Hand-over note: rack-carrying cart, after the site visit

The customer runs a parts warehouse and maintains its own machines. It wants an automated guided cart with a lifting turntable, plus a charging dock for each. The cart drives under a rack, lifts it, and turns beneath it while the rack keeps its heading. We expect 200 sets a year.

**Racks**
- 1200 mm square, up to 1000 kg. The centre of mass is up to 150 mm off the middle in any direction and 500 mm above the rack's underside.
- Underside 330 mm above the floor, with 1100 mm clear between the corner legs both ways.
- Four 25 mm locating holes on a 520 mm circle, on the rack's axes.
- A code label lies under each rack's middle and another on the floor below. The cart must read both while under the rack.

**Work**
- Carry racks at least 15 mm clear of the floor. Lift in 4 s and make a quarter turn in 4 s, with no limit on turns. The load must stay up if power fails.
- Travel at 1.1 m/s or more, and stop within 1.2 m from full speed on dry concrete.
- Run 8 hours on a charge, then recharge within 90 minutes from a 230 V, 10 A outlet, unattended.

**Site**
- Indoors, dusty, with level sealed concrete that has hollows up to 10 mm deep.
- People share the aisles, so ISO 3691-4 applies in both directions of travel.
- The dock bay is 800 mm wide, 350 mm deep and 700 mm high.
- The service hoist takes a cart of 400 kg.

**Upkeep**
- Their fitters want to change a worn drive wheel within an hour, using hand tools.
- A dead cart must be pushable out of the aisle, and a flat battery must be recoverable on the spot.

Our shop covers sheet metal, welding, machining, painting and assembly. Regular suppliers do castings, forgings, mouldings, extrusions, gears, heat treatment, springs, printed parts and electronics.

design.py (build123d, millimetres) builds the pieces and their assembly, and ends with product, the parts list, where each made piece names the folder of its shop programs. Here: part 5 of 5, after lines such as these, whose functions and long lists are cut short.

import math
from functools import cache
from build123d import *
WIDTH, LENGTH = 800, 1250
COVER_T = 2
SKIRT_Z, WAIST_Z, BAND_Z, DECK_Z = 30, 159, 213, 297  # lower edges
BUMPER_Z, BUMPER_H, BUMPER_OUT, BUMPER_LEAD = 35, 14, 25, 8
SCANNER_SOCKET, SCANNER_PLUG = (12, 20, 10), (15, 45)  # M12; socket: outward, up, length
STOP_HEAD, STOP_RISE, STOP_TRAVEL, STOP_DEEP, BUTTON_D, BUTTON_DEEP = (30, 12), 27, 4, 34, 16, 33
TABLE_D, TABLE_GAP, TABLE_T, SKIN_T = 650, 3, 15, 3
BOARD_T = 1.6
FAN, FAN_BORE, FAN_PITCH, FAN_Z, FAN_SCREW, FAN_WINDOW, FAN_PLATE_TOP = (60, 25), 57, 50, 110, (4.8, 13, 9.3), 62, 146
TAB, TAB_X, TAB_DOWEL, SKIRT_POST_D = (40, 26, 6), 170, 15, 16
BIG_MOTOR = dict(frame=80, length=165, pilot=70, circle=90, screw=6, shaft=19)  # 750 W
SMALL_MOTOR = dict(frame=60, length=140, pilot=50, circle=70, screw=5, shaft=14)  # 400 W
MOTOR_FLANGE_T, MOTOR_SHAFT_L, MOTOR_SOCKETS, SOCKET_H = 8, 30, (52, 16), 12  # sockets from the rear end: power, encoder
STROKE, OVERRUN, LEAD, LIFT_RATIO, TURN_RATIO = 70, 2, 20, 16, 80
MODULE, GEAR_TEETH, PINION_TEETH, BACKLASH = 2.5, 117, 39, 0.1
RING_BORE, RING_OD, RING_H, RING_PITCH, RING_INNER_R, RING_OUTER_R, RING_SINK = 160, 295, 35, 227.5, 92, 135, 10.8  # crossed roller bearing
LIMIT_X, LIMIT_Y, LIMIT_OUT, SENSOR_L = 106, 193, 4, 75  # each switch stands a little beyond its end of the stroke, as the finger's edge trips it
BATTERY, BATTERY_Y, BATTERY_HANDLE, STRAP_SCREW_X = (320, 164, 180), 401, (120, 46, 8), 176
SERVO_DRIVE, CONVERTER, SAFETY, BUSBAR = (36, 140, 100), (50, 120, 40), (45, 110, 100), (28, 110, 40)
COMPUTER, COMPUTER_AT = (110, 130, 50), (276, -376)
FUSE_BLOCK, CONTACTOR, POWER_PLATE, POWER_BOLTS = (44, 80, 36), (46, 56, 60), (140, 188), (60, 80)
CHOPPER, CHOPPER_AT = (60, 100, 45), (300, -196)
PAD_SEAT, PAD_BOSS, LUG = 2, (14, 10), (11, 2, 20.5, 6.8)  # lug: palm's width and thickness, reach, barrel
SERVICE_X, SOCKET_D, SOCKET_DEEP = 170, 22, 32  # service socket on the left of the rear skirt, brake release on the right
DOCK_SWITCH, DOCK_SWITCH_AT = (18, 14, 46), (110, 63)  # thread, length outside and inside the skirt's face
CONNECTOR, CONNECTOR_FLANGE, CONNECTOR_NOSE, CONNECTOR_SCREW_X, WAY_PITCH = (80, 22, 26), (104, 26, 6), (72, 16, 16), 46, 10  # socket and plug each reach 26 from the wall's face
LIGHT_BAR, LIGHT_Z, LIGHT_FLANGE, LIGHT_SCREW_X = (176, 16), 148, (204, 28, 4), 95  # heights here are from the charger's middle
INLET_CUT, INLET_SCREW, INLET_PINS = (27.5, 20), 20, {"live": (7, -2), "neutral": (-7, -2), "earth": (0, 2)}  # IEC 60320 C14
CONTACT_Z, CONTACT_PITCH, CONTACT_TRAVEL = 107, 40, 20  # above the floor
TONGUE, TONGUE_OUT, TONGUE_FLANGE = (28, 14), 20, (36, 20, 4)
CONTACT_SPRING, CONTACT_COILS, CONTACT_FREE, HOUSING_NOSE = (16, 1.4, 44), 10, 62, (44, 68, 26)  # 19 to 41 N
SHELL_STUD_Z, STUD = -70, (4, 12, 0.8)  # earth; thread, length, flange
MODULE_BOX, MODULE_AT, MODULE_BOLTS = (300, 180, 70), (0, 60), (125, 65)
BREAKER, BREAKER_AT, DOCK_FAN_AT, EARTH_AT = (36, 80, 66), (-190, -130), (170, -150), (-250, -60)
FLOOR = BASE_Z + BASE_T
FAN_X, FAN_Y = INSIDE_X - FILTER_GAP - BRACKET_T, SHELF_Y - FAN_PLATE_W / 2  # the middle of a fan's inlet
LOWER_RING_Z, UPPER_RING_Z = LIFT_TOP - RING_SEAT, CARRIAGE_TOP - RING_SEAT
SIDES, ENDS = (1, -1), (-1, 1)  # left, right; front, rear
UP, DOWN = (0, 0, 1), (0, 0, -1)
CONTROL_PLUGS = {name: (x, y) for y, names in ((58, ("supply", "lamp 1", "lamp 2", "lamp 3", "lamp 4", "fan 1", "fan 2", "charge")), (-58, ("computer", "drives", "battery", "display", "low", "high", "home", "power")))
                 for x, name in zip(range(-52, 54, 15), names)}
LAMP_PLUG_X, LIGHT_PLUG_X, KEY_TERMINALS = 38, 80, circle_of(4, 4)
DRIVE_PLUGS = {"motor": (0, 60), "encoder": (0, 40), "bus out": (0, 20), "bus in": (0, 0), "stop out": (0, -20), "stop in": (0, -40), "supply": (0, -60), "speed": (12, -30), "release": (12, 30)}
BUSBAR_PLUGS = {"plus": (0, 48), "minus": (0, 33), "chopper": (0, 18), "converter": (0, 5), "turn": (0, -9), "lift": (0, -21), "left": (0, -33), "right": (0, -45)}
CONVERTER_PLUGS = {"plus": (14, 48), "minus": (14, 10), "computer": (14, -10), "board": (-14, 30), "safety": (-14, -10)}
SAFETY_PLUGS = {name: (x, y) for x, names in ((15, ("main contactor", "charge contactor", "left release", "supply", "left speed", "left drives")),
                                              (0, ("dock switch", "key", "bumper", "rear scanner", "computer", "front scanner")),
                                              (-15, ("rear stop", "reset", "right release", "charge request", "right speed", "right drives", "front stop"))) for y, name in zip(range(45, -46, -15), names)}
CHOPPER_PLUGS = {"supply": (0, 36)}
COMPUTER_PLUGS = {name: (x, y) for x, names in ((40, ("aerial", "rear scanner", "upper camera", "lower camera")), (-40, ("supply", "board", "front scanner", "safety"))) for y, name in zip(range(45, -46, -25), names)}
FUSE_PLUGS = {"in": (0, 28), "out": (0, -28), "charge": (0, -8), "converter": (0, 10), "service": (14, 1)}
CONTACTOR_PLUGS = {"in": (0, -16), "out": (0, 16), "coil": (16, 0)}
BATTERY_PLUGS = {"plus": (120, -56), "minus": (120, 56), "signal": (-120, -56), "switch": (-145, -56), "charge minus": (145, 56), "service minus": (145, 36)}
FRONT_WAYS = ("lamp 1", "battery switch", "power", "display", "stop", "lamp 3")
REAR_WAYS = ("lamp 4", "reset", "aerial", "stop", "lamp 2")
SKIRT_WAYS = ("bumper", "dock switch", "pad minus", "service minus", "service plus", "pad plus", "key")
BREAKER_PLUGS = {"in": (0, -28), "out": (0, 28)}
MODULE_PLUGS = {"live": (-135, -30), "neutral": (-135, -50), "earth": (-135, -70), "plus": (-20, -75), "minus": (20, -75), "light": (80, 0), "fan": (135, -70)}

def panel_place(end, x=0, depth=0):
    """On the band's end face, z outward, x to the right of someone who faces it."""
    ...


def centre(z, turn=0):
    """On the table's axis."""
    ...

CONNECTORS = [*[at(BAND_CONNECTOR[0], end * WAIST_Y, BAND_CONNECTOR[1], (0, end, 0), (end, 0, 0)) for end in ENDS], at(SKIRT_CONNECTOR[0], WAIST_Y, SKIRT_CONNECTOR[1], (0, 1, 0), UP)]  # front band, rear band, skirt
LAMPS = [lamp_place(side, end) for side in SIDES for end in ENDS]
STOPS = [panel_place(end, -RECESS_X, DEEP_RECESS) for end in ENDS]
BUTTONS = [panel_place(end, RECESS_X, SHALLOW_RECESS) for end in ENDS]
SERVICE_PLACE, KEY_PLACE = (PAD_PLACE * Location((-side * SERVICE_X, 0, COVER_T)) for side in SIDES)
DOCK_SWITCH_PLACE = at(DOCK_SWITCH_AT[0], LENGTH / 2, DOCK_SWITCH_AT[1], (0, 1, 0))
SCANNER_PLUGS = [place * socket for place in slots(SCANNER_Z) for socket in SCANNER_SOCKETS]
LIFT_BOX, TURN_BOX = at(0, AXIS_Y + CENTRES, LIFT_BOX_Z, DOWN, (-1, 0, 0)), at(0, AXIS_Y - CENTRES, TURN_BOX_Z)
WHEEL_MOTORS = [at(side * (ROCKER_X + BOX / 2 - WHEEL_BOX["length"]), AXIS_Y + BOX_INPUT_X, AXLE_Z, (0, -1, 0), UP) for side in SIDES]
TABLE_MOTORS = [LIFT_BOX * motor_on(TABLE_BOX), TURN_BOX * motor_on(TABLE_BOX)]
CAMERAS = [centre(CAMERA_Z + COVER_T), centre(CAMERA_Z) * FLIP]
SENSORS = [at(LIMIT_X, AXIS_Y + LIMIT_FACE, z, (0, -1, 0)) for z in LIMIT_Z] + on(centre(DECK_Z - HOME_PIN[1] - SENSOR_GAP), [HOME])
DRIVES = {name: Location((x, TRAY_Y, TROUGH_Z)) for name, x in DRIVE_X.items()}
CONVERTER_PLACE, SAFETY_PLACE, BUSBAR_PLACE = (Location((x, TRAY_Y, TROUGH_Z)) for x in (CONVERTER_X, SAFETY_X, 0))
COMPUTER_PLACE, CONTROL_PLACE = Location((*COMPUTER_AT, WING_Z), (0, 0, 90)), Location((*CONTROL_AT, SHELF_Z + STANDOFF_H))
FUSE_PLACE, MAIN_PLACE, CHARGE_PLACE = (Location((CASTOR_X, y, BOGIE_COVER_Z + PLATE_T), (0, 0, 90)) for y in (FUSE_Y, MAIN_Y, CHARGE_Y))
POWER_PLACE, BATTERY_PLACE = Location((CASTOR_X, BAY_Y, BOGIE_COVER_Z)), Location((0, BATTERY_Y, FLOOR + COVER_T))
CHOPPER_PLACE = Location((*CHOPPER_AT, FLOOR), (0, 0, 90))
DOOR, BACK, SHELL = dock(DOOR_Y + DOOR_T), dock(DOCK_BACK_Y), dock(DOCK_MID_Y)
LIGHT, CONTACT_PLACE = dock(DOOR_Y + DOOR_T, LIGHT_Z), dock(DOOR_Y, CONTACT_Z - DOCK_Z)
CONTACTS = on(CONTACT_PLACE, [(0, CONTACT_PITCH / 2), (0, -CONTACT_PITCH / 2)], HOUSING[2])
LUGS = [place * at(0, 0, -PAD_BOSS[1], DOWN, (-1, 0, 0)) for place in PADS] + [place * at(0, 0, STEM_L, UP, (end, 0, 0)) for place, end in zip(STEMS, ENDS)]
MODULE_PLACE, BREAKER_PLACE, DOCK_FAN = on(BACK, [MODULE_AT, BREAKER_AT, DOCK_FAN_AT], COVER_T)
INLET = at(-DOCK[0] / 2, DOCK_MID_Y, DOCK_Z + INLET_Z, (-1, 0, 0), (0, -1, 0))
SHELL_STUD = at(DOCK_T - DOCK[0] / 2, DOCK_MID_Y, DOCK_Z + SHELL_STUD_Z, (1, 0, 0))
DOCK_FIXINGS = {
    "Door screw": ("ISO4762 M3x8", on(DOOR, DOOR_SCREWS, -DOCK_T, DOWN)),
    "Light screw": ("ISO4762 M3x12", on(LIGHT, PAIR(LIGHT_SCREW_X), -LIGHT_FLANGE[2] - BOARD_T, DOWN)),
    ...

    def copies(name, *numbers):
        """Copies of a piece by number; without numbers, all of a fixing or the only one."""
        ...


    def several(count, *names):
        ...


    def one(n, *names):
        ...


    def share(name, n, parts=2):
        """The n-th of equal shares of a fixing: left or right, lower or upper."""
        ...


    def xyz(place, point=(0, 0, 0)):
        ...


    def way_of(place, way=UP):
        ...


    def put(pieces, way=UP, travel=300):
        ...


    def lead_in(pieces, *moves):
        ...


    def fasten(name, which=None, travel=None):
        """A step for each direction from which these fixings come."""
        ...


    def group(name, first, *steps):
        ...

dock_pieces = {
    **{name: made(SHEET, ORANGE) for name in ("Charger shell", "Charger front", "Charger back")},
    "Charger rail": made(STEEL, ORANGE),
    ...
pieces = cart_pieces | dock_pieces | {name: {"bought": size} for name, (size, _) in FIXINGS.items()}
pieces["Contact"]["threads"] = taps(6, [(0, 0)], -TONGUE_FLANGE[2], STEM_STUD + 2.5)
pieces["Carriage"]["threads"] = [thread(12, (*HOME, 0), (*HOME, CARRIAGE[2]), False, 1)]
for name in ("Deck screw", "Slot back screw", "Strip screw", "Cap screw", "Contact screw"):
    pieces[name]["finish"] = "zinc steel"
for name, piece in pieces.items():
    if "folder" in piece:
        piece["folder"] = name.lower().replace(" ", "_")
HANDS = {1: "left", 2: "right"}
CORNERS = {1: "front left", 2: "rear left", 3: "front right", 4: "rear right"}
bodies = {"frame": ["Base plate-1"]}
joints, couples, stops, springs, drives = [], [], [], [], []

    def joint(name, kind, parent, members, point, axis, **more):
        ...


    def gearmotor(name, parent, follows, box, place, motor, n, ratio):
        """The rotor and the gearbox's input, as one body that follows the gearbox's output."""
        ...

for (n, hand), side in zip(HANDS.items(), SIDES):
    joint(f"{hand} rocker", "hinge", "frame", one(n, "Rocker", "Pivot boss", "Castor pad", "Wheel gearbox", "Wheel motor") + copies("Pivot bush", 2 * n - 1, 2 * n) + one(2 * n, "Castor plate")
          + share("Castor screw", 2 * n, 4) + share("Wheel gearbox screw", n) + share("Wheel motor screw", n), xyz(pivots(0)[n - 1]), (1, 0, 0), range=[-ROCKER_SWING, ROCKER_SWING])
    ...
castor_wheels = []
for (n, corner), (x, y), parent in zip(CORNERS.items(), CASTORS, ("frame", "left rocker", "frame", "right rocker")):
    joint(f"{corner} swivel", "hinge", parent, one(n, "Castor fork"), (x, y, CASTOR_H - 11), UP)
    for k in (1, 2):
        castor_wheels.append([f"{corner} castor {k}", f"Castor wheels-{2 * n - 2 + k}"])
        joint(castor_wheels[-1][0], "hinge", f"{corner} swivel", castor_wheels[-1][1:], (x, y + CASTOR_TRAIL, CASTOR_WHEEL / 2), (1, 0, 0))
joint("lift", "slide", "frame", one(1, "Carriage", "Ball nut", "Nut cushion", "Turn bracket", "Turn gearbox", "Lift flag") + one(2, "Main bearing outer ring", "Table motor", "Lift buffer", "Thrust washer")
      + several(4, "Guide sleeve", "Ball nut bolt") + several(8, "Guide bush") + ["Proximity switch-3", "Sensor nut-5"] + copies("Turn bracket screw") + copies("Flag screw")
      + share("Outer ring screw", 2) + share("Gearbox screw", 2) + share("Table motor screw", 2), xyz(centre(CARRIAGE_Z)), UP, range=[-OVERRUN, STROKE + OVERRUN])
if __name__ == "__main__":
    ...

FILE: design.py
    joint("turn", "hinge", "lift", one(1, "Table plate", "Table apron", "Table gear", "Table spacer", "Table skin", "Centre cap", "Home pin") + ["Main bearing inner ring-2"] + several(4, "Locating pin") + share("Inner ring screw", 2)
          + copies("Table washer") + copies("Table screw") + copies("Pin screw") + copies("Cap screw") + copies("Apron screw") + copies("Eye point plug"), xyz(centre(UPPER_RING_Z + RING_H / 2)), UP)
    joint("screw", "hinge", "frame", one(1, "Ball screw", "Screw gear", "Stop collar", "Lift buffer", "Thrust washer", "Main bearing inner ring") + share("Inner ring screw", 1) + copies("Ball screw bolt") + copies("Collar screw"), xyz(centre(LOWER_RING_Z + RING_H / 2)), UP)
    joint("lift pinion", "hinge", "frame", one(1, "Pinion", "Lift gearbox output", "Shaft cap", "Shaft screw"), xyz(LIFT_BOX), UP)
    joint("turn pinion", "hinge", "lift", ["Turn gearbox output-1"] + one(2, "Pinion", "Shaft cap", "Shaft screw"), xyz(TURN_BOX), UP)
    couples += [{"follows": "screw", "drive": "lift", "ratio": -360 / LEAD, "between": one(1, "Ball screw", "Ball nut"), "unit": True},
                {"follows": "lift pinion", "drive": "screw", "ratio": -GEAR_TEETH / PINION_TEETH, "between": one(1, "Pinion", "Screw gear")},
                {"follows": "turn pinion", "drive": "turn", "ratio": -GEAR_TEETH / PINION_TEETH, "between": ["Pinion-2", "Table gear-1"]}]
    gearmotor("lift", "frame", "lift pinion", "Lift gearbox-1", TABLE_MOTORS[0], "Table", 1, LIFT_RATIO)
    gearmotor("turn", "lift", "turn pinion", "Turn gearbox-1", TABLE_MOTORS[1], "Table", 2, TURN_RATIO)
    stops += [{"joint": "lift", "at": -OVERRUN, "between": one(1, "Ball nut", "Thrust washer")}, {"joint": "lift", "at": STROKE + OVERRUN, "between": ["Thrust washer-2", "Stop collar-1"]}]
    drives += [{"joint": "lift", "by": one(1, "Table motor", "Table motor rotor"), "rated": 15000, "peak": 30000, "speed": 20, "brake": True},
               {"joint": "turn", "by": one(2, "Table motor", "Table motor rotor"), "rated": 250, "peak": 450, "speed": 45, "brake": True}]
    joint("dock", "slide", "frame", one(1, *[name for name in dock_pieces if name not in ("Contact", "Contact stem")]) + one(2, "Charger rail", "Contact spring", "Charger foot", "Handle") + ["Fan-3"]
          + [copy for name in DOCK_FIXINGS for copy in copies(name)], xyz(CONTACT_PLACE), (0, 1, 0), range=[0, 800], loose=True)
    for n, (name, place) in enumerate(zip(("plus contact", "minus contact"), CONTACTS), 1):
        joint(name, "slide", "dock", one(n, "Contact", "Contact stem") + one(n + 2, "Lug", "Lug washer", "Lug screw"), xyz(place), (0, 1, 0), range=[0, CONTACT_TRAVEL])
        stops += [{"joint": name, "at": 0, "between": [f"Contact-{n}", "Contact plate-1"]}, {"joint": name, "at": CONTACT_TRAVEL, "between": [f"Contact-{n}", "Contact housing-1"]}]
        springs.append({"copy": f"Contact spring-{n}", "from": ["dock", xyz(place, (0, 0, -TONGUE_FLANGE[2] - CONTACT_SPRING[2]))], "to": [name, xyz(place, (0, 0, -TONGUE_FLANGE[2]))]})

    def joined(how, firsts, seconds):
        return [[a, b, how] for a, b in zip(firsts, seconds * (len(firsts) // len(seconds)))]

    WALLS = one(1, "Bulkhead", "Rear bulkhead", "End wall", "Rear wall")
    joins = [
        *joined("weld", WALLS + several(2, "Side girder", "Floor rib", "Castor web", "Fan plate", "Bogie cover"), ["Base plate-1"]),
        *[[wall, girder, "weld"] for wall in WALLS for girder in several(2, "Side girder")],
        *[[f"{name}-{n}", f"{wall}-1", "weld"] for n in HANDS for name, walls in (("Floor rib", ("Bulkhead", "Rear bulkhead")), ("Castor web", ("Bulkhead", "End wall")), ("Castor shelf", ("End wall",)),
                                                                                 ("Air duct", ("Bulkhead",)), ("Fan plate", ("Bulkhead",)), ("Bogie cover", ("Rear bulkhead", "Rear wall"))) for wall in walls],
        *joined("weld", several(2, "Castor shelf", "Air duct"), several(2, "Castor web")), *joined("weld", several(2, "Castor shelf", "Bogie cover"), several(2, "Side girder")),
        *joined("weld", several(2, "Pivot boss", "Castor pad"), several(2, "Rocker")), *joined("weld", several(4, "Guide sleeve"), ["Carriage-1"]), *joined("weld", several(4, "Post socket"), ["Lift plate-1"]), ["Camera tube-1", "Camera bracket-1", "weld"],
        ["Skirt rear-1", "Skirt front-1", "weld"], *joined("weld", several(2, "Skirt ledge") + several(4, "Skirt tab"), one(1, "Skirt front", "Skirt rear")),
        ["Band rear-1", "Band front-1", "weld"], *joined("weld", ["Band rim-1"] * 2 + several(2, "Slot ceiling", "Deep recess", "Shallow recess"), one(1, "Band front", "Band rear")),
        *joined("weld", one(1, "Charger front", "Shell stud") + several(2, "Charger rail"), ["Charger shell-1"]),
        *joined("glue", ["Bumper-1"] * 2, one(1, "Skirt front", "Skirt rear")), ["Name plate-1", "Deck-1", "glue"], ["Strap foam-1", "Battery strap-1", "glue"], ["Table wiper-1", "Deck-1", "glue"],
        *joined("glue", several(4, "Stop ring"), ["Base plate-1"]), ["Dock actuator-1", "Dock stop-1", "glue"], *joined("glue", several(2, "Lift buffer"), one(1, "Ball screw", "Ball nut")),
        *joined("glue", several(2, "Thrust washer"), several(2, "Lift buffer")),
        *joined("snap", one(1, "Display", "Aerial"), one(1, "Band front", "Band rear")), *joined("snap", several(2, "Handle"), ["Charger shell-1"]), *joined("snap", several(3, "Cover plug"), several(3, "Cover socket")),
        *joined("overmould", several(2, "Tread"), several(2, "Wheel hub")),
        *joined("press", several(4, "Pivot bush"), copies("Pivot boss", 1, 1, 2, 2)), *joined("press", several(8, "Guide bush"), several(4, "Guide sleeve")),
        *joined("press", several(4, "Guide post"), several(4, "Post socket")), *joined("press", several(4, "Guide post"), ["Lift plate-1"]),
        *joined("press", copies("Lift dowel") + copies("Skirt dowel"), ["Base plate-1"]), ["Home pin-1", "Table plate-1", "press"], *joined("press", copies("Standoff"), ["Electronics tray-1"]),
    ]

    FRONT, REAR, LEFT, RIGHT = (0, -1, 0), (0, 1, 0), (1, 0, 0), (-1, 0, 0)

    def bogie(n, out, inward):
        """Built on the bench, lowered in ahead of its place and pushed back through the bulkhead; its wheel comes off again without it."""
        return [
            group(f"{HANDS[n]} bogie", f"Rocker-{n}", put(f"Pivot boss-{n}", out, 50), put(f"Castor pad-{n}", REAR, 100), put(f"Pivot bush-{2 * n - 1}", out, 30), put(f"Pivot bush-{2 * n}", inward, 30),
                  put(one(n, "Wheel gearbox", "Wheel gearbox input", "Wheel gearbox output"), inward, 80), *fasten("Wheel gearbox screw", share("Wheel gearbox screw", n)),
                  put(one(n, "Wheel motor", "Wheel motor rotor"), REAR, 60), *fasten("Wheel motor screw", share("Wheel motor screw", n), 180),
                  put(f"Pivot block-{n}", DOWN, 80), put(f"Pivot pin-{n}", out, 130), put(f"Pivot circlip-{n}", inward, 10)),
            lead_in([f"Stop ring-{2 * n}"], (0, 0, 1), (0, -150, 0), (0, 0, 300)),
            lead_in([f"@{HANDS[n]} bogie"], (0, 0, 1), (0, -219, 0), (0, 0, 300)), *fasten("Block screw", share("Block screw", n)),
            lead_in([f"Stop ring-{2 * n - 1}"], [23 * v for v in inward], (0, 0, 300)),
            group(f"{HANDS[n]} wheel", f"Wheel hub-{n}", {"put": one(n, "Tread"), "in_place": "poured"}),  # the tread is moulded on
            lead_in([f"@{HANDS[n]} wheel"], [10 * v for v in out], (0, 0, 300)), *fasten("Hub screw", share("Hub screw", n), 90)]

    def lugs(*numbers):
        return [put(copies("Lug", *numbers), way_of(LUGS[numbers[0] - 1]), 250), *fasten("Lug washer", copies("Lug washer", *numbers), 250), *fasten("Lug screw", copies("Lug screw", *numbers), 250)]

    def cover_socket(n):
        return [lead_in(one(n, "Cover socket"), way_of(CONNECTORS[n - 1], (0, 0, -30)), (0, 0, 300)), *fasten("Connector screw", share("Connector screw", n, 3))]

    def plug_in(n):
        return lead_in(one(n, "Cover plug"), way_of(CONNECTORS[n - 1], (0, 0, 28)), (0, 0, 150))

    def pinion_drive(name, n, out):
        return group(f"{name} drive", f"{name.title()} bracket-1", put(one(1, *[f"{name.title()} gearbox{part}" for part in ("", " input", " output")]), [-v for v in out], 60),
                     *fasten("Gearbox screw", share("Gearbox screw", n)), put(f"Pinion-{n}", out, 80), put(f"Shaft cap-{n}", out, 20), *fasten("Shaft screw", one(n, "Shaft screw")))

    def button(n, out, inward):
        return [put(one(n, "Stop button", "Stop button head"), out, 40), put(f"Stop button nut-{n}", inward, 30), put(f"Stop button contacts-{n}", inward, 30), put(f"Push button-{n}", out, 60), put(f"Push button nut-{n}", inward, 40)]

    order = [
        # frame
        {"put": ["Base plate-1"]}, put(several(2, "Side girder")), put("Bulkhead-1", FRONT, 400), put("Rear bulkhead-1", REAR, 400), put(several(2, "Floor rib")), put(several(2, "Castor web")),
        put(several(2, "Fan plate"), FRONT, 300), lead_in(several(2, "Air duct"), (0, 0, 40), (0, -400, 0)), put(several(2, "Castor shelf"), FRONT, 300), put(several(2, "Bogie cover"), REAR, 400),
        put("End wall-1", FRONT, 150), put("Rear wall-1", REAR, 150),
        put(several(4, "Grommet"), FRONT, 20), put(copies("Grommet", 5, 6, 7, 8, 9), REAR, 20), *cover_socket(3),
        *[step for n, side in zip(HANDS, SIDES) for step in (lead_in(one(n, "Fan"), (0, 0, 60), (-side * 60, 0, 0), (0, 0, 200)), put(copies("Fan screw", *range(4 * n - 3, 4 * n + 1)), (side, 0, 0), 30))],
        put("Slot back-1", FRONT, 20), put("Slot back-2", REAR, 20), *fasten("Slot back screw"),
        *fasten("Lift dowel"), *fasten("Skirt dowel"), put(several(4, "Skirt post")), *fasten("Skirt screw"),
        # bogies and castors
        *bogie(1, LEFT, RIGHT), *bogie(2, RIGHT, LEFT), put(several(2, "Wheel guard")), *fasten("Guard screw"),
        *[put(one(n, "Castor plate", "Castor fork") + copies("Castor wheels", 2 * n - 1, 2 * n), DOWN, 120) for n in CORNERS], *fasten("Castor screw"),
        # lift
        group("cameras", "Camera bracket-1", put("Camera tube-1", UP, 100), put("Code camera-1", UP, 60), put("Code camera-2", DOWN, 80), *fasten("Camera screw", travel=60), *fasten("Camera nut", travel=90)),
        group("screw", "Screw gear-1", put("Ball screw-1", UP, 20), *fasten("Ball screw bolt")),
        group("carriage", "Carriage-1", put(several(4, "Guide sleeve"), DOWN, 20), put(several(4, "Guide bush"), UP, 50), put(copies("Guide bush", 5, 6, 7, 8), DOWN, 40)), pinion_drive("lift", 1, DOWN), pinion_drive("turn", 2, UP),
        group("limit switches", "Sensor bracket-1", put(several(2, "Proximity switch"), REAR, 40), *fasten("Sensor nut", several(4, "Sensor nut"), 80)),
        group("lift", "Lift plate-1", put(several(4, "Post socket"), UP, 20), put(several(4, "Guide post")), put("@cameras"), *fasten("Camera bracket screw"),
              put(one(1, "Main bearing outer ring", "Main bearing inner ring")), *fasten("Outer ring screw", share("Outer ring screw", 1)),
              put("@screw"), *fasten("Inner ring screw", share("Inner ring screw", 1), 220), put("Lift buffer-1"), put("Thrust washer-1"), put("Ball nut-1"), put("Nut cushion-1"), put("@carriage"), put(several(4, "Ball nut bolt")),
              put("Lift buffer-2"), put("Thrust washer-2"), put("Stop collar-1"), *fasten("Collar screw"),
              put(one(2, "Main bearing outer ring", "Main bearing inner ring")), *fasten("Outer ring screw", share("Outer ring screw", 2)), put("Table gear-1"), *fasten("Inner ring screw", share("Inner ring screw", 2)),
              put("@lift drive", REAR, 150), *fasten("Lift bracket screw"), put("@turn drive", FRONT, 150), *fasten("Turn bracket screw"),
              put(one(1, "Table motor", "Table motor rotor"), RIGHT, 150), put(one(2, "Table motor", "Table motor rotor"), LEFT, 150), *fasten("Table motor screw", travel=160),
              put("Lift flag-1"), *fasten("Flag screw"), put("@limit switches", REAR, 100), *fasten("Sensor bracket screw"),
              put("Proximity switch-3"), *fasten("Sensor nut", ["Sensor nut-5"], 80)),
        put("@lift"), *fasten("Lift plate screw"),
        # electrics
        put("Brake chopper-1"), *fasten("Chopper screw"),
        lead_in(["Battery tray-1"], (0, 0, 1), (0, -22, 0), (0, 0, 300)), put("Battery-1"), group("strap", "Battery strap-1", put("Strap foam-1", DOWN, 200)), put("@strap"), *fasten("Strap screw"),
        group("power", "Power plate-1", put(["Fuse block-1"] + several(2, "Contactor"), UP, 20), *fasten("Power unit screw")), lead_in(["@power"], (0, 0, 2), (-10, 0, 0), (0, 0, 200)), *fasten("Power plate screw"),
        group("tray", "Electronics tray-1", *fasten("Standoff"), put(several(4, "Servo drive") + one(1, "Converter", "Safety controller", "Distribution block", "Computer"), UP, 120), *fasten("Tray unit screw"),
              put("Control board-1", UP, 20), *fasten("Board screw")), put("@tray"), *fasten("Trough screw"), *fasten("Shelf screw"), *cover_socket(1), *cover_socket(2),
        # covers
        *[group(f"scanner {n}", f"Scanner bracket-{n}", put(one(n, "Scanner", "Scanner hood"), UP, 20), *fasten("Scanner screw", share("Scanner screw", n)), *fasten("Scanner jack screw", share("Scanner jack screw", n))) for n in (1, 2)],
        put("@scanner 1"), put("@scanner 2"), *fasten("Scanner clamp screw"), *[put(f"Scanner plug-{n}", way_of(place), 20) for n, place in enumerate(SCANNER_PLUGS, 1)],
        group("pads", "Pad carrier-1", put(several(2, "Charging pad"), REAR, 20), *fasten("Pad screw"), *lugs(1, 2)),
        group("skirt", "Skirt front-1", put("Skirt rear-1", REAR, 50), put(several(2, "Skirt ledge"), UP, 20), put(several(4, "Skirt tab"), DOWN, 20), put("@pads", FRONT, 60), *fasten("Carrier screw"),
              put(one(1, "Service socket", "Brake release switch", "Dock switch"), REAR, 50), put(one(1, "Service socket nut", "Brake release nut") + ["Dock switch nut-2"], FRONT, 50), put("Dock switch nut-1", REAR, 20),
              {"put": ["Bumper-1"], "in_place": "wound"}),
        put("@skirt"), plug_in(3), put("Slot floor-1", FRONT, 130), put("Slot floor-2", REAR, 130), *fasten("Slot screw"), put(several(2, "Waist strip"), UP, 150), *fasten("Strip screw"),
        group("band", "Band front-1", put("Band rear-1", REAR, 50), put("Deep recess-1", REAR, 40), put("Shallow recess-1", REAR, 40), put("Deep recess-2", FRONT, 40), put("Shallow recess-2", FRONT, 40),
              put("Band rim-1", UP, 20), put(several(2, "Slot ceiling"), DOWN, 20), *button(1, FRONT, REAR), *button(2, REAR, FRONT), put("Display-1", FRONT, 40), put("Aerial-1", REAR, 40),
              *[step for n, place in enumerate(LAMPS, 1) for step in (put(f"Lamp lens-{n}", way_of(place), 20), *[lead_in(part, way_of(place, (0, 0, -250)), (0, 0, -100)) for part in (one(n, "Lamp board"), share("Lamp screw", n, 4))])]),
        put("@band", UP, 100), *fasten("Rim screw"), plug_in(1), plug_in(2),
        *[lead_in(one(n, "Filter mat"), (0, 0, FAN_PLATE_TOP - FLOOR + 1), (-side * 40, 0, 0), (0, 0, 150)) for n, side in zip(HANDS, SIDES)],
        group("table", "Table plate-1", *fasten("Home pin"), put("Table apron-1", DOWN, 30), *fasten("Apron screw"), *fasten("Table washer"), put("Table skin-1", UP, 20), put(several(4, "Locating pin"), UP, 20), *fasten("Pin screw"), put("Centre cap-1", UP, 20), *fasten("Cap screw"), *fasten("Eye point plug")),
        put("Table spacer-1", UP, 80), put("@table", UP, 80), *fasten("Table screw"),
        group("deck", "Deck-1", put("Name plate-1", DOWN, 20), {"put": ["Table wiper-1"], "in_place": "wound"}), put("@deck", UP, 40), *fasten("Deck screw"),
        # charger
        group("charger back", "Charger back-1", put(one(1, "Charger module", "Breaker") + ["Fan-3"], FRONT, 20), *fasten("Module screw"), *fasten("Breaker screw"), *fasten("Breaker nut"), *fasten("Earth stud"), *fasten("Earth nut", copies("Earth nut", 1)), *fasten("Lug nut", copies("Lug nut", 1)),
              *fasten("Charger fan screw"), *fasten("Charger fan nut")),

        group("charger", "Charger shell-1", lead_in(["Shell stud-1"], (20, 0, 0), (0, 140, 0)), put("Charger front-1", FRONT, 20), put(several(2, "Charger rail"), REAR, 40),
              *[lead_in([nut], (20, 0, 0), (0, 140, 0)) for nut in one(2, "Earth nut", "Lug nut")], put(several(2, "Charger foot"), DOWN, 60), *fasten("Foot screw"),
              put("Charger face-1", FRONT, 20), *fasten("Door screw"), put("Light bar-1", REAR, 250), put("Light board-1", REAR, 250), *fasten("Light screw"),
              put("Contact housing-1", FRONT, 40), put(several(2, "Contact spring"), FRONT, 60), put(several(2, "Contact"), FRONT, 20), put("Contact plate-1", FRONT, 60), *fasten("Contact washer"), *fasten("Contact screw"), *fasten("Contact nut"),
              put(several(2, "Contact stem"), REAR, 280), *lugs(3, 4), put("Dock stop-1", FRONT, 20), *fasten("Dock stop screw"), put("Dock actuator-1", FRONT, 20),
              put("Handle-1", LEFT, 40), put("Handle-2", RIGHT, 40), put("Mains inlet-1", RIGHT, 40), *fasten("Inlet screw"), *fasten("Inlet nut"), put("@charger back", REAR, 120), *fasten("Back screw")),
        put("@charger", REAR, 100),
    ]

    # ============================================================ cables
    _ = None  # a coordinate that stays as at the point before

    def lead(d, finish, *line, body="frame", starts=None):
        """Straight runs between these points, bent at a little over three diameters. starts: the moving body and how many points it carries."""
        points = []
        for point in line:
            points.append(Vector(*[tuple(points[-1])[k] if v is None else v for k, v in enumerate(point)]))
        ways = [(b - a).normalized() for a, b in zip(points, points[1:])]
        marks = [(0, points[0], ways[0])]
        for k, (point, before, after) in enumerate(zip(points[1:], ways, ways[1:]), 1):
            tangent = max(3.3 * d * math.tan(math.radians(before.get_angle(after)) / 2), d)
            marks += [(k, point - before * tangent, before), (k, point + after * tangent, after)]
        marks.append((len(ways), points[-1], ways[-1]))
        return {"d": d, "finish": finish, "through": [[starts[0] if starts and k < starts[1] else body, [round(v, 2) for v in point], [round(v, 4) for v in way]] for k, point, way in marks]}

    def sockets(place, size, plugs):
        return {name: xyz(place, (*spot, size[2] + SOCKET_H)) for name, spot in plugs.items()}

    def climb(start, z):
        return start, (_, _, z)

    def drop(end, z):
        return (end[0], end[1], z), end

    def hop(d, finish, start, end, z):
        return lead(d, finish, *climb(start, z), *drop(end, z))

    def out_of(place, point, length, way=UP):
        return xyz(place, point), xyz(place, Vector(point) + Vector(way) * length)

    def motor_socket(place, motor, which, length):
        return out_of(place, (motor["frame"] / 2 + SOCKET_H, 0, MOTOR_SOCKETS[which] - motor["length"]), length, LEFT)

    def onto(end, y):
        return (end[0], y, end[2]), end

    def away(start, y):
        return start, (_, y, _)

    def ways(place, names):
        """Where a cover connector's leads end: on the back of its plug, and of its socket."""
        return [{name: xyz(place, ((k - (len(names) - 1) / 2) * WAY_PITCH, 0, end * CONNECTOR[2])) for k, name in enumerate(names)} for end in (1, -1)]

    RED, DARK, MOTOR, ENCODER, SIGNAL, SAFE, NET, EARTH = (f"{colour} plastic" for colour in ("red", "black", "orange", "purple", "grey", "yellow", "blue", "#9acd32"))
    drive = {name: sockets(place, SERVO_DRIVE, DRIVE_PLUGS) for name, place in DRIVES.items()}
    battery, fuse, busbar = sockets(BATTERY_PLACE, BATTERY, BATTERY_PLUGS), sockets(FUSE_PLACE, FUSE_BLOCK, FUSE_PLUGS), sockets(BUSBAR_PLACE, BUSBAR, BUSBAR_PLUGS)
    main, charge = (sockets(place, CONTACTOR, CONTACTOR_PLUGS) for place in (MAIN_PLACE, CHARGE_PLACE))
    converter, safety, computer = sockets(CONVERTER_PLACE, CONVERTER, CONVERTER_PLUGS), sockets(SAFETY_PLACE, SAFETY, SAFETY_PLUGS), sockets(COMPUTER_PLACE, COMPUTER, COMPUTER_PLUGS)
    module, breaker = sockets(MODULE_PLACE, MODULE_BOX, MODULE_PLUGS), sockets(BREAKER_PLACE, BREAKER, BREAKER_PLUGS)
    chopper = sockets(CHOPPER_PLACE, CHOPPER, CHOPPER_PLUGS)
    (front_plug, front), (rear_plug, rear), (skirt_plug, skirt) = map(ways, CONNECTORS, (FRONT_WAYS, REAR_WAYS, SKIRT_WAYS))
    board = {name: xyz(CONTROL_PLACE, (*spot, BOARD_T)) for name, spot in CONTROL_PLUGS.items()}
    lug_end, plug_end = (LUG[2], 0, LUG[3] / 2), (0, 0, SCANNER_PLUG[1])
    lamps = [[place, (LAMP_PLUG_X, 0, -COVER_T - BOARD_T)] for place in LAMPS]
    inlet = {name: xyz(INLET, (*spot, -24)) for name, spot in INLET_PINS.items()}
    stud, shell_stud = xyz(BACK, (*EARTH_AT, 12)), xyz(SHELL_STUD, (0, 0, STUD[1]))

    # Rails, and what hangs on them:
    #   51.2 V, 100 A: battery - fuse - main contactor - distribution block - four servo drives and the brake chopper, on 16 mm2; each of the five on a fused 2 x 6 mm2 lead.
    #   The front button switches the battery's output on and off; its second pole tells the control board.
    #   58.4 V, 30 A: dock - pads - charge contactor - fuse - battery, on 10 mm2. The cart creeps up to the dock with its pads dead, and the dock switch stops it, whether the dock
    #   has power or not; should that fail, the dock stop trips the bumper. The safety controller closes the charge contactor on the control board's request, and only while
    #   the dock switch is on and the wheels stand. It reads that contactor's mirror contact, and lets the cart leave only when it has opened.
    #   58.4 V, 30 A: service socket - fuse - battery, on 6 mm2, past both contactors. A hand charger there wakes a flat battery and feeds the converter.
    #   24 V, 10 A: the converter, fused ahead of the main contactor, feeds safety controller, computer and control board.
    #   Each motor (20 A or 11 A, three times that at peak) and its brake: its drive's motor socket. Each encoder: its drive's encoder socket.
    #   Stop buttons, scanners, dock switch, key switch and the rear reset button: two-channel inputs of the safety controller, with test pulses.
    #   Bumper: its safety edge input, which measures the 8k2 end resistor, and stops the cart when the edge is pressed or its lead breaks.
    #   Every stop is of category 1 (safe stop 1): the drives brake the cart on a monitored ramp of 0.6 m/s2, in 1.8 s and 1.0 m from their limit of 1.1 m/s, and only then does the torque go off
    #   and do the brakes close, at rest. The 0.8 kJ go into the battery, or into the chopper if it is full or cut off. The stop leads also carry 24 V for the drives' logic and brakes.
    #   After a stop button or the bumper, the safety controller also drops the main contactor 2.1 s later, and reads its mirror contact before a reset; after a scanner it stays closed.
    #   The brakes stop the moving cart only if the ramp is missed or the supply fails; the drives count such stops, and test the brakes' torque at each start-up.
    #   The key switch only asks for the brakes to be opened, so that the cart can be pushed. The safety controller then puts 24 V on the wheel drives' two-channel release inputs,
    #   from rest and with the torque off; a stop button, the bumper or more than 0.3 m/s takes it away again. While the key is on, or its channels differ, there is no reset and no travel.
    #   The wheel drives' safe speed outputs: its speed monitor, which picks each scanner's field by speed and direction through the scanner's own lead.
    #   The computer may ask it for the short docking and rack fields; it grants them only below 0.3 m/s (ISO 3691-4), and stops the cart above that.
    #   Lamps and fans: low-side outputs of the control board; the request to charge: its high-side output. Lift limits, table home and the front button: its optocoupler inputs.
    #   Drives, battery, display and computer: its CAN ports. Cameras and scanners: the computer's Ethernet, which also powers the cameras.
    #   Dock, 230 V, 9 A: inlet - breaker - charger module, whose 24 V feeds light and fan; earth goes to a stud on the shell, and on to one on the back and to the module.
    #   All leads of the band end in two plugs, and those of the skirt in one, so that each cover is wired on the bench and comes off without a wire being undone.
    cables = [
        # battery and charging
        hop(9, RED, battery["plus"], fuse["in"], 257),
        hop(9, RED, fuse["out"], main["in"], 267),
        lead(9, RED, *climb(main["out"], 301), (234, 336, 244), (_, 300, _), (_, 224, 211), (_, -296, _), *drop(busbar["plus"], 178)),
        lead(9, DARK, *climb(battery["minus"], 276), (155, 397, 247), (224, 301, 246), (_, 273, _), (289, 175, 201), (_, -344, _), (60, -395, 178), *drop(busbar["minus"], 184)),
        lead(7, RED, *away(skirt["pad plus"], 436), (_, _, 190), (233, 425, 275), *drop(charge["in"], 275)),
        hop(7, RED, charge["out"], fuse["charge"], 262),
        lead(7, DARK, *away(skirt["pad minus"], 400), (_, _, 268), *drop(battery["charge minus"], 268)),
        lead(5, RED, *away(skirt["service plus"], 424), (_, _, 196), (214, 360, 249), *drop(fuse["service"], 255)),
        lead(5, DARK, *away(skirt["service minus"], 412), (_, _, 248), *drop(battery["service minus"], 248)),
        lead(7, DARK, *climb(chopper["supply"], 161), (273, -307, 219), (185, -306, 221), (42, -322, 173), *drop(busbar["chopper"], 135)),
        hop(8, DARK, busbar["turn"], drive["turn"]["supply"], 231),
        lead(8, DARK, *climb(busbar["lift"], 179), (-40, -446, _), *drop(drive["lift"]["supply"], 179)),
        hop(8, DARK, busbar["left"], drive["left"]["supply"], 186),
        hop(8, DARK, busbar["right"], drive["right"]["supply"], 188),
        # 24 V
        lead(4, RED, *climb(fuse["converter"], 236), (259, 287, 210), (_, -300, _), *drop(converter["plus"], 171)),
        hop(4, DARK, busbar["converter"], converter["minus"], 104),
        hop(5, DARK, converter["computer"], computer["supply"], 204),
        hop(5, DARK, converter["board"], board["supply"], 223),
        hop(5, DARK, converter["safety"], safety["supply"], 227),
        # motors with their brakes, and encoders
        lead(9, MOTOR, *motor_socket(WHEEL_MOTORS[0], BIG_MOTOR, 0, 37), (220, -91, 174), (_, -293, _), *drop(drive["left"]["motor"], 186), starts=("left rocker", 1)),
        lead(6, ENCODER, *motor_socket(WHEEL_MOTORS[0], BIG_MOTOR, 1, 28), (245, 53, 176), (_, -282, _), *drop(drive["left"]["encoder"], 169), starts=("left rocker", 1)),
        lead(9, MOTOR, *motor_socket(WHEEL_MOTORS[1], BIG_MOTOR, 0, 30), (-220, -58, 201), (_, -291, _), *drop(drive["right"]["motor"], 254), starts=("right rocker", 1)),
        lead(6, ENCODER, *motor_socket(WHEEL_MOTORS[1], BIG_MOTOR, 1, 31), (-237, 62, 206), (_, -345, _), *drop(drive["right"]["encoder"], 163), starts=("right rocker", 1)),
        lead(8, MOTOR, *motor_socket(TABLE_MOTORS[0], SMALL_MOTOR, 0, 35), (-172, 81, 154), (-217, -164, 173), (_, -299, _), *drop(drive["lift"]["motor"], 178)),
        lead(6, ENCODER, *motor_socket(TABLE_MOTORS[0], SMALL_MOTOR, 1, 22), (-194, 40, 162), (-227, -177, 177), (_, -324, _), *drop(drive["lift"]["encoder"], 173)),
        lead(8, MOTOR, *motor_socket(TABLE_MOTORS[1], SMALL_MOTOR, 0, 17), (208, -141, 240), (_, _, 160), (222, -272, 164), (_, -302, _), *drop(drive["turn"]["motor"], 181), starts=("lift", 2)),
        lead(6, ENCODER, *motor_socket(TABLE_MOTORS[1], SMALL_MOTOR, 1, 19), (233, -102, 206), (_, _, 160), (248, -269, 168), (_, -303, _), *drop(drive["turn"]["encoder"], 200), starts=("lift", 2)),
        # stop circuit
        lead(5, SAFE, *away(front["stop"], -429), *drop(safety["front stop"], 166)),
        lead(5, SAFE, *away(rear["stop"], 440), (-215, 330, 212), (-218, -310, _), *drop(safety["rear stop"], 190)),
        lead(4, SAFE, *away(rear["reset"], 378), (-247, 247, 178), (_, -337, _), *drop(safety["reset"], 241)),
        lead(4, SAFE, *away(skirt["bumper"], 372), (_, _, 175), (240, 312, 202), (_, -310, _), *drop(safety["bumper"], 205)),
        lead(4, SAFE, *away(skirt["dock switch"], 385), (_, _, 193), (261, 311, 206), (_, -327, _), *drop(safety["dock switch"], 210)),
        lead(6, SAFE, *out_of(SCANNER_PLUGS[0], plug_end, 20), (_, -478, _), (-83, _, 196), *drop(safety["front scanner"], 194)),
        lead(5, SAFE, *out_of(SCANNER_PLUGS[3], plug_end, 86), (_, 414, _), (-177, _, 165), (-229, 385, 212), (_, -314, _), *drop(safety["rear scanner"], 171)),
        lead(4, SAFE, *climb(main["coil"], 267), (329, 368, 260), (286, 299, 212), (_, -350, _), *drop(safety["main contactor"], 190)),
        lead(4, SAFE, *climb(charge["coil"], 258), (283, 440, 268), (_, 356, _), (293, 305, 207), (_, -339, _), *drop(safety["charge contactor"], 214)),
        hop(4, SIGNAL, board["charge"], safety["charge request"], 169),
        hop(5, SAFE, safety["left drives"], drive["turn"]["stop in"], 198),
        hop(5, SAFE, drive["turn"]["stop out"], drive["left"]["stop in"], 167),
        hop(5, SAFE, safety["right drives"], drive["lift"]["stop in"], 168),
        hop(5, SAFE, drive["lift"]["stop out"], drive["right"]["stop in"], 167),
        hop(4, SAFE, drive["left"]["speed"], safety["left speed"], 172),
        hop(4, SAFE, drive["right"]["speed"], safety["right speed"], 183),
        hop(4, SIGNAL, computer["safety"], safety["computer"], 210),
        # brake release
        lead(4, SAFE, *away(skirt["key"], 452), (_, _, 185), (199, 422, 200), (249, 312, 213), (_, -314, _), *drop(safety["key"], 218)),
        hop(4, SAFE, safety["left release"], drive["left"]["release"], 190),
        hop(4, SAFE, safety["right release"], drive["right"]["release"], 175),
        # CAN
        hop(5, SIGNAL, board["drives"], drive["right"]["bus in"], 167),
        hop(5, SIGNAL, drive["right"]["bus out"], drive["lift"]["bus in"], 167),
        lead(5, SIGNAL, *climb(drive["lift"]["bus out"], 167), (-80, -375, _), (61, _, _), *drop(drive["turn"]["bus in"], 167)),
        hop(5, SIGNAL, drive["turn"]["bus out"], drive["left"]["bus in"], 167),
        lead(5, SIGNAL, *climb(board["computer"], 163), (-204, -442, 210), (62, _, _), *drop(computer["board"], 205)),
        lead(4, SIGNAL, *climb(battery["signal"], 241), (-256, 299, 235), (_, 285, _), (_, 76, 174), (_, -264, _), *drop(board["battery"], 145)),
        lead(4, SIGNAL, *away(front["display"], -329), *drop(board["display"], 140)),
        # lamps, fans, button and sensors
        lead(3, SIGNAL, *away(front["lamp 1"], -428), *drop(board["lamp 1"], 157)),
        lead(3, SIGNAL, *away(rear["lamp 2"], 420), (-270, 320, 240), (_, 260, _), (_, 200, 200), (_, -296, _), *drop(board["lamp 2"], 178)),
        lead(3, SIGNAL, *away(front["lamp 3"], -430), *drop(board["lamp 3"], 196)),
        lead(3, SIGNAL, *away(rear["lamp 4"], 440), (-274, 330, 202), (_, -262, _), *drop(board["lamp 4"], 146)),
        lead(3, DARK, *climb((FAN_X - FAN[1] / 2, -FAN_Y, FAN_Z + FAN[0] / 2), 159), (286, -296, 154), (-196, _, _), *drop(board["fan 1"], 146)),
        hop(3, DARK, (FAN[1] / 2 - FAN_X, -FAN_Y, FAN_Z + FAN[0] / 2), board["fan 2"], 151),
        lead(4, SIGNAL, *away(front["power"], -452), *drop(board["power"], 200)),
        lead(3, SIGNAL, *away(front["battery switch"], -431), (-265, -327, 202), (_, 375, _), *drop(battery["switch"], 264)),
        lead(4, DARK, *out_of(SENSORS[0], (0, 0, -SENSOR_L), 14, DOWN), (-230, _, 169), (_, -289, _), *drop(board["low"], 145)),
        lead(4, DARK, *out_of(SENSORS[1], (0, 0, -SENSOR_L), 15, DOWN), (-237, _, 174), (_, -369, _), *drop(board["high"], 142)),
        lead(4, DARK, *out_of(SENSORS[2], (0, 0, -SENSOR_L), 45, DOWN), (-225, -97, 182), (_, -141, 168), (_, -335, _), *drop(board["home"], 206), starts=("lift", 2)),
        # Ethernet and aerial
        lead(6, NET, *out_of(SCANNER_PLUGS[1], plug_end, 30), (_, -480, _), (_, _, 212), *drop(computer["front scanner"], 208)),
        lead(5, NET, *out_of(SCANNER_PLUGS[2], plug_end, 20), (_, 531, 85), (70, 510, 80), (-130, _, _), (-172, 520, _), (_, 390, _), (_, _, 171), (-228, 330, 206), (_, -309, _), (0, -298, 181), *drop(computer["rear scanner"], 239)),
        lead(4, DARK, *away(rear["aerial"], 410), (-274, 310, 213), (_, -317, _), (0, -374, 224), *drop(computer["aerial"], 222)),
        lead(4, NET, *out_of(CAMERAS[0], (3, -17, 15), 14, FRONT), (_, _, 41), (_, -183, _), (75, -260, 123), (_, _, 227), (265, -259, 177), (_, -309, _), *drop(computer["upper camera"], 257)),
        lead(4, NET, *out_of(CAMERAS[1], (-3, 17, 15), 14, REAR), (_, _, 42), (_, -188, _), (136, -245, 76), (_, _, 95), (285, -272, 172), (_, -298, _), *drop(computer["lower camera"], 225)),
        # the band's own leads, to its two plugs
        lead(5, SAFE, *out_of(STOPS[0], (4.4, 6.6, -STOP_DEEP), 17, DOWN), *onto(front_plug["stop"], -553)),
        lead(4, SIGNAL, *out_of(panel_place(-1), (0, 0, -22), 20, DOWN), (-100, -555, 230), *onto(front_plug["display"], -548)),
        lead(4, SIGNAL, *out_of(BUTTONS[0], (0, 0, -BUTTON_DEEP), 30, DOWN), *onto(front_plug["power"], -543)),
        lead(3, SIGNAL, *out_of(BUTTONS[0], (4, 0, -BUTTON_DEEP), 48, DOWN), *onto(front_plug["battery switch"], -540)),
        lead(3, SIGNAL, *out_of(*lamps[0], 20, DOWN), (150, -540, 268), (-119, -542, _), *onto(front_plug["lamp 1"], -536)),
        lead(3, SIGNAL, *out_of(*lamps[2], 13, DOWN), *onto(front_plug["lamp 3"], -545)),
        lead(5, SAFE, *out_of(STOPS[1], (4.4, 6.6, -STOP_DEEP), 22, DOWN), *onto(rear_plug["stop"], 546)),
        lead(4, SAFE, *out_of(BUTTONS[1], (0, 0, -BUTTON_DEEP), 15, DOWN), *onto(rear_plug["reset"], 560)),
        lead(4, DARK, *out_of(panel_place(1), (0, 0, -22), 21, DOWN), (-100, 555, 232), *onto(rear_plug["aerial"], 550)),
        lead(3, SIGNAL, *out_of(*lamps[1], 20, DOWN), (150, 535, 268), (-120, _, _), *onto(rear_plug["lamp 2"], 538)),
        lead(3, SIGNAL, *out_of(*lamps[3], 12, DOWN), *onto(rear_plug["lamp 4"], 545)),
        # the skirt's own leads, to its plug
        lead(7, RED, *out_of(LUGS[0], lug_end, 20, LEFT), (70, 609, 127), (110, _, _), *onto(skirt_plug["pad plus"], 570)),
        lead(7, DARK, *out_of(LUGS[1], lug_end, 20, LEFT), (70, 609, 87), (110, _, _), *onto(skirt_plug["pad minus"], 560)),
        lead(5, RED, *out_of(SERVICE_PLACE, (0, 4.5, -SOCKET_DEEP), 16, DOWN), *onto(skirt_plug["service plus"], 545)),
        lead(5, DARK, *out_of(SERVICE_PLACE, (0, -4.5, -SOCKET_DEEP), 16, DOWN), *onto(skirt_plug["service minus"], 545)),
        lead(4, SAFE, *out_of(KEY_PLACE, (*KEY_TERMINALS[0], -BUTTON_DEEP), 16, DOWN), (-130, _, 146), (-90, 606, _), (130, _, _), *onto(skirt_plug["key"], 570)),
        lead(4, SAFE, *out_of(DOCK_SWITCH_PLACE, (0, 0, -DOCK_SWITCH[2]), 18, DOWN), *onto(skirt_plug["dock switch"], 548)),
        lead(4, SAFE, *away((-TAB_X / 2, LENGTH / 2 - 2 * COVER_T, BUMPER_Z + BUMPER_H / 2), 606), (120, _, _), *onto(skirt_plug["bumper"], 570)),
        # dock
        lead(3, "brown plastic", inlet["live"], (-229, _, _), (-229, 1135, 121), *onto(breaker["in"], 1135), body="dock"),
        lead(3, "brown plastic", breaker["out"], (_, 1139, _), *onto(module["live"], 1142), body="dock"),
        lead(3, NET, inlet["neutral"], (-262, _, _), (-194, 1143, 224), *onto(module["neutral"], 1148), body="dock"),
        lead(3, EARTH, inlet["earth"], (-264, _, _), (_, _, shell_stud[2] - 1), (shell_stud[0], _, _), body="dock"),
        lead(3, EARTH, (shell_stud[0], shell_stud[1], shell_stud[2] + 2.5), (-259, _, _), *onto(stud, 1210), body="dock"),
        lead(3, EARTH, (stud[0] + 2, stud[1] + 4, stud[2]), (-199, _, _), (-196, 1150, 249), *onto(module["earth"], 1149), body="dock"),
        lead(7, RED, *out_of(LUGS[2], lug_end, 30, LEFT), *onto(module["plus"], 1075), body="dock", starts=("plus contact", 2)),
        lead(7, DARK, *out_of(LUGS[3], lug_end, 30, LEFT), *onto(module["minus"], 1075), body="dock", starts=("minus contact", 2)),
        lead(3, SIGNAL, *out_of(LIGHT, (LIGHT_PLUG_X, 0, -LIGHT_FLANGE[2] - BOARD_T), 60, DOWN), *onto(module["light"], 1114), body="dock"),
        lead(3, DARK, *out_of(DOCK_FAN, (0, FAN[0] / 2, FAN[1] / 2), 28, REAR), (_, 1145, _), *onto(module["fan"], 1145), body="dock"),
    ]

    product = {
        "name": "Under-ride cart with lifting turntable, 1000 kg, and charging dock",
        "yearly": 200,
        "pieces": pieces, "bodies": bodies, "joins": joins, "joints": joints, "stops": stops, "couples": couples, "springs": springs, "drives": drives, "cables": cables, "order": order,
        "rolls": {"along": list(FRONT), "wheels": [[f"{hand} wheel", f"Tread-{n}"] for n, hand in HANDS.items()] + castor_wheels},
        "tools": [{"on": "Table skin-1", "at": xyz(centre(DECK_Z + SKIN_T)), "payload_kg": 1000}],
        "carries": [{"on": ["Table skin-1"], "newtons": 9810}],
        "show": [{"move": {"roll": 500, "dock": 500}, "seconds": 1.6}, {"move": {"lift": STROKE}, "seconds": 1.4}, {"move": {"turn": 90}, "seconds": 1.6}, {"move": {"roll": 800, "dock": 800}, "seconds": 1}, {"move": {"lift": 0}, "seconds": 1.2}],
        "spec": {"grams": 345000,
                 "volts": 51.2, "watts": 190, "run_hours": 8},  # the cart, as the mean of a shift; the dock takes 230 V, 2 kW
    }
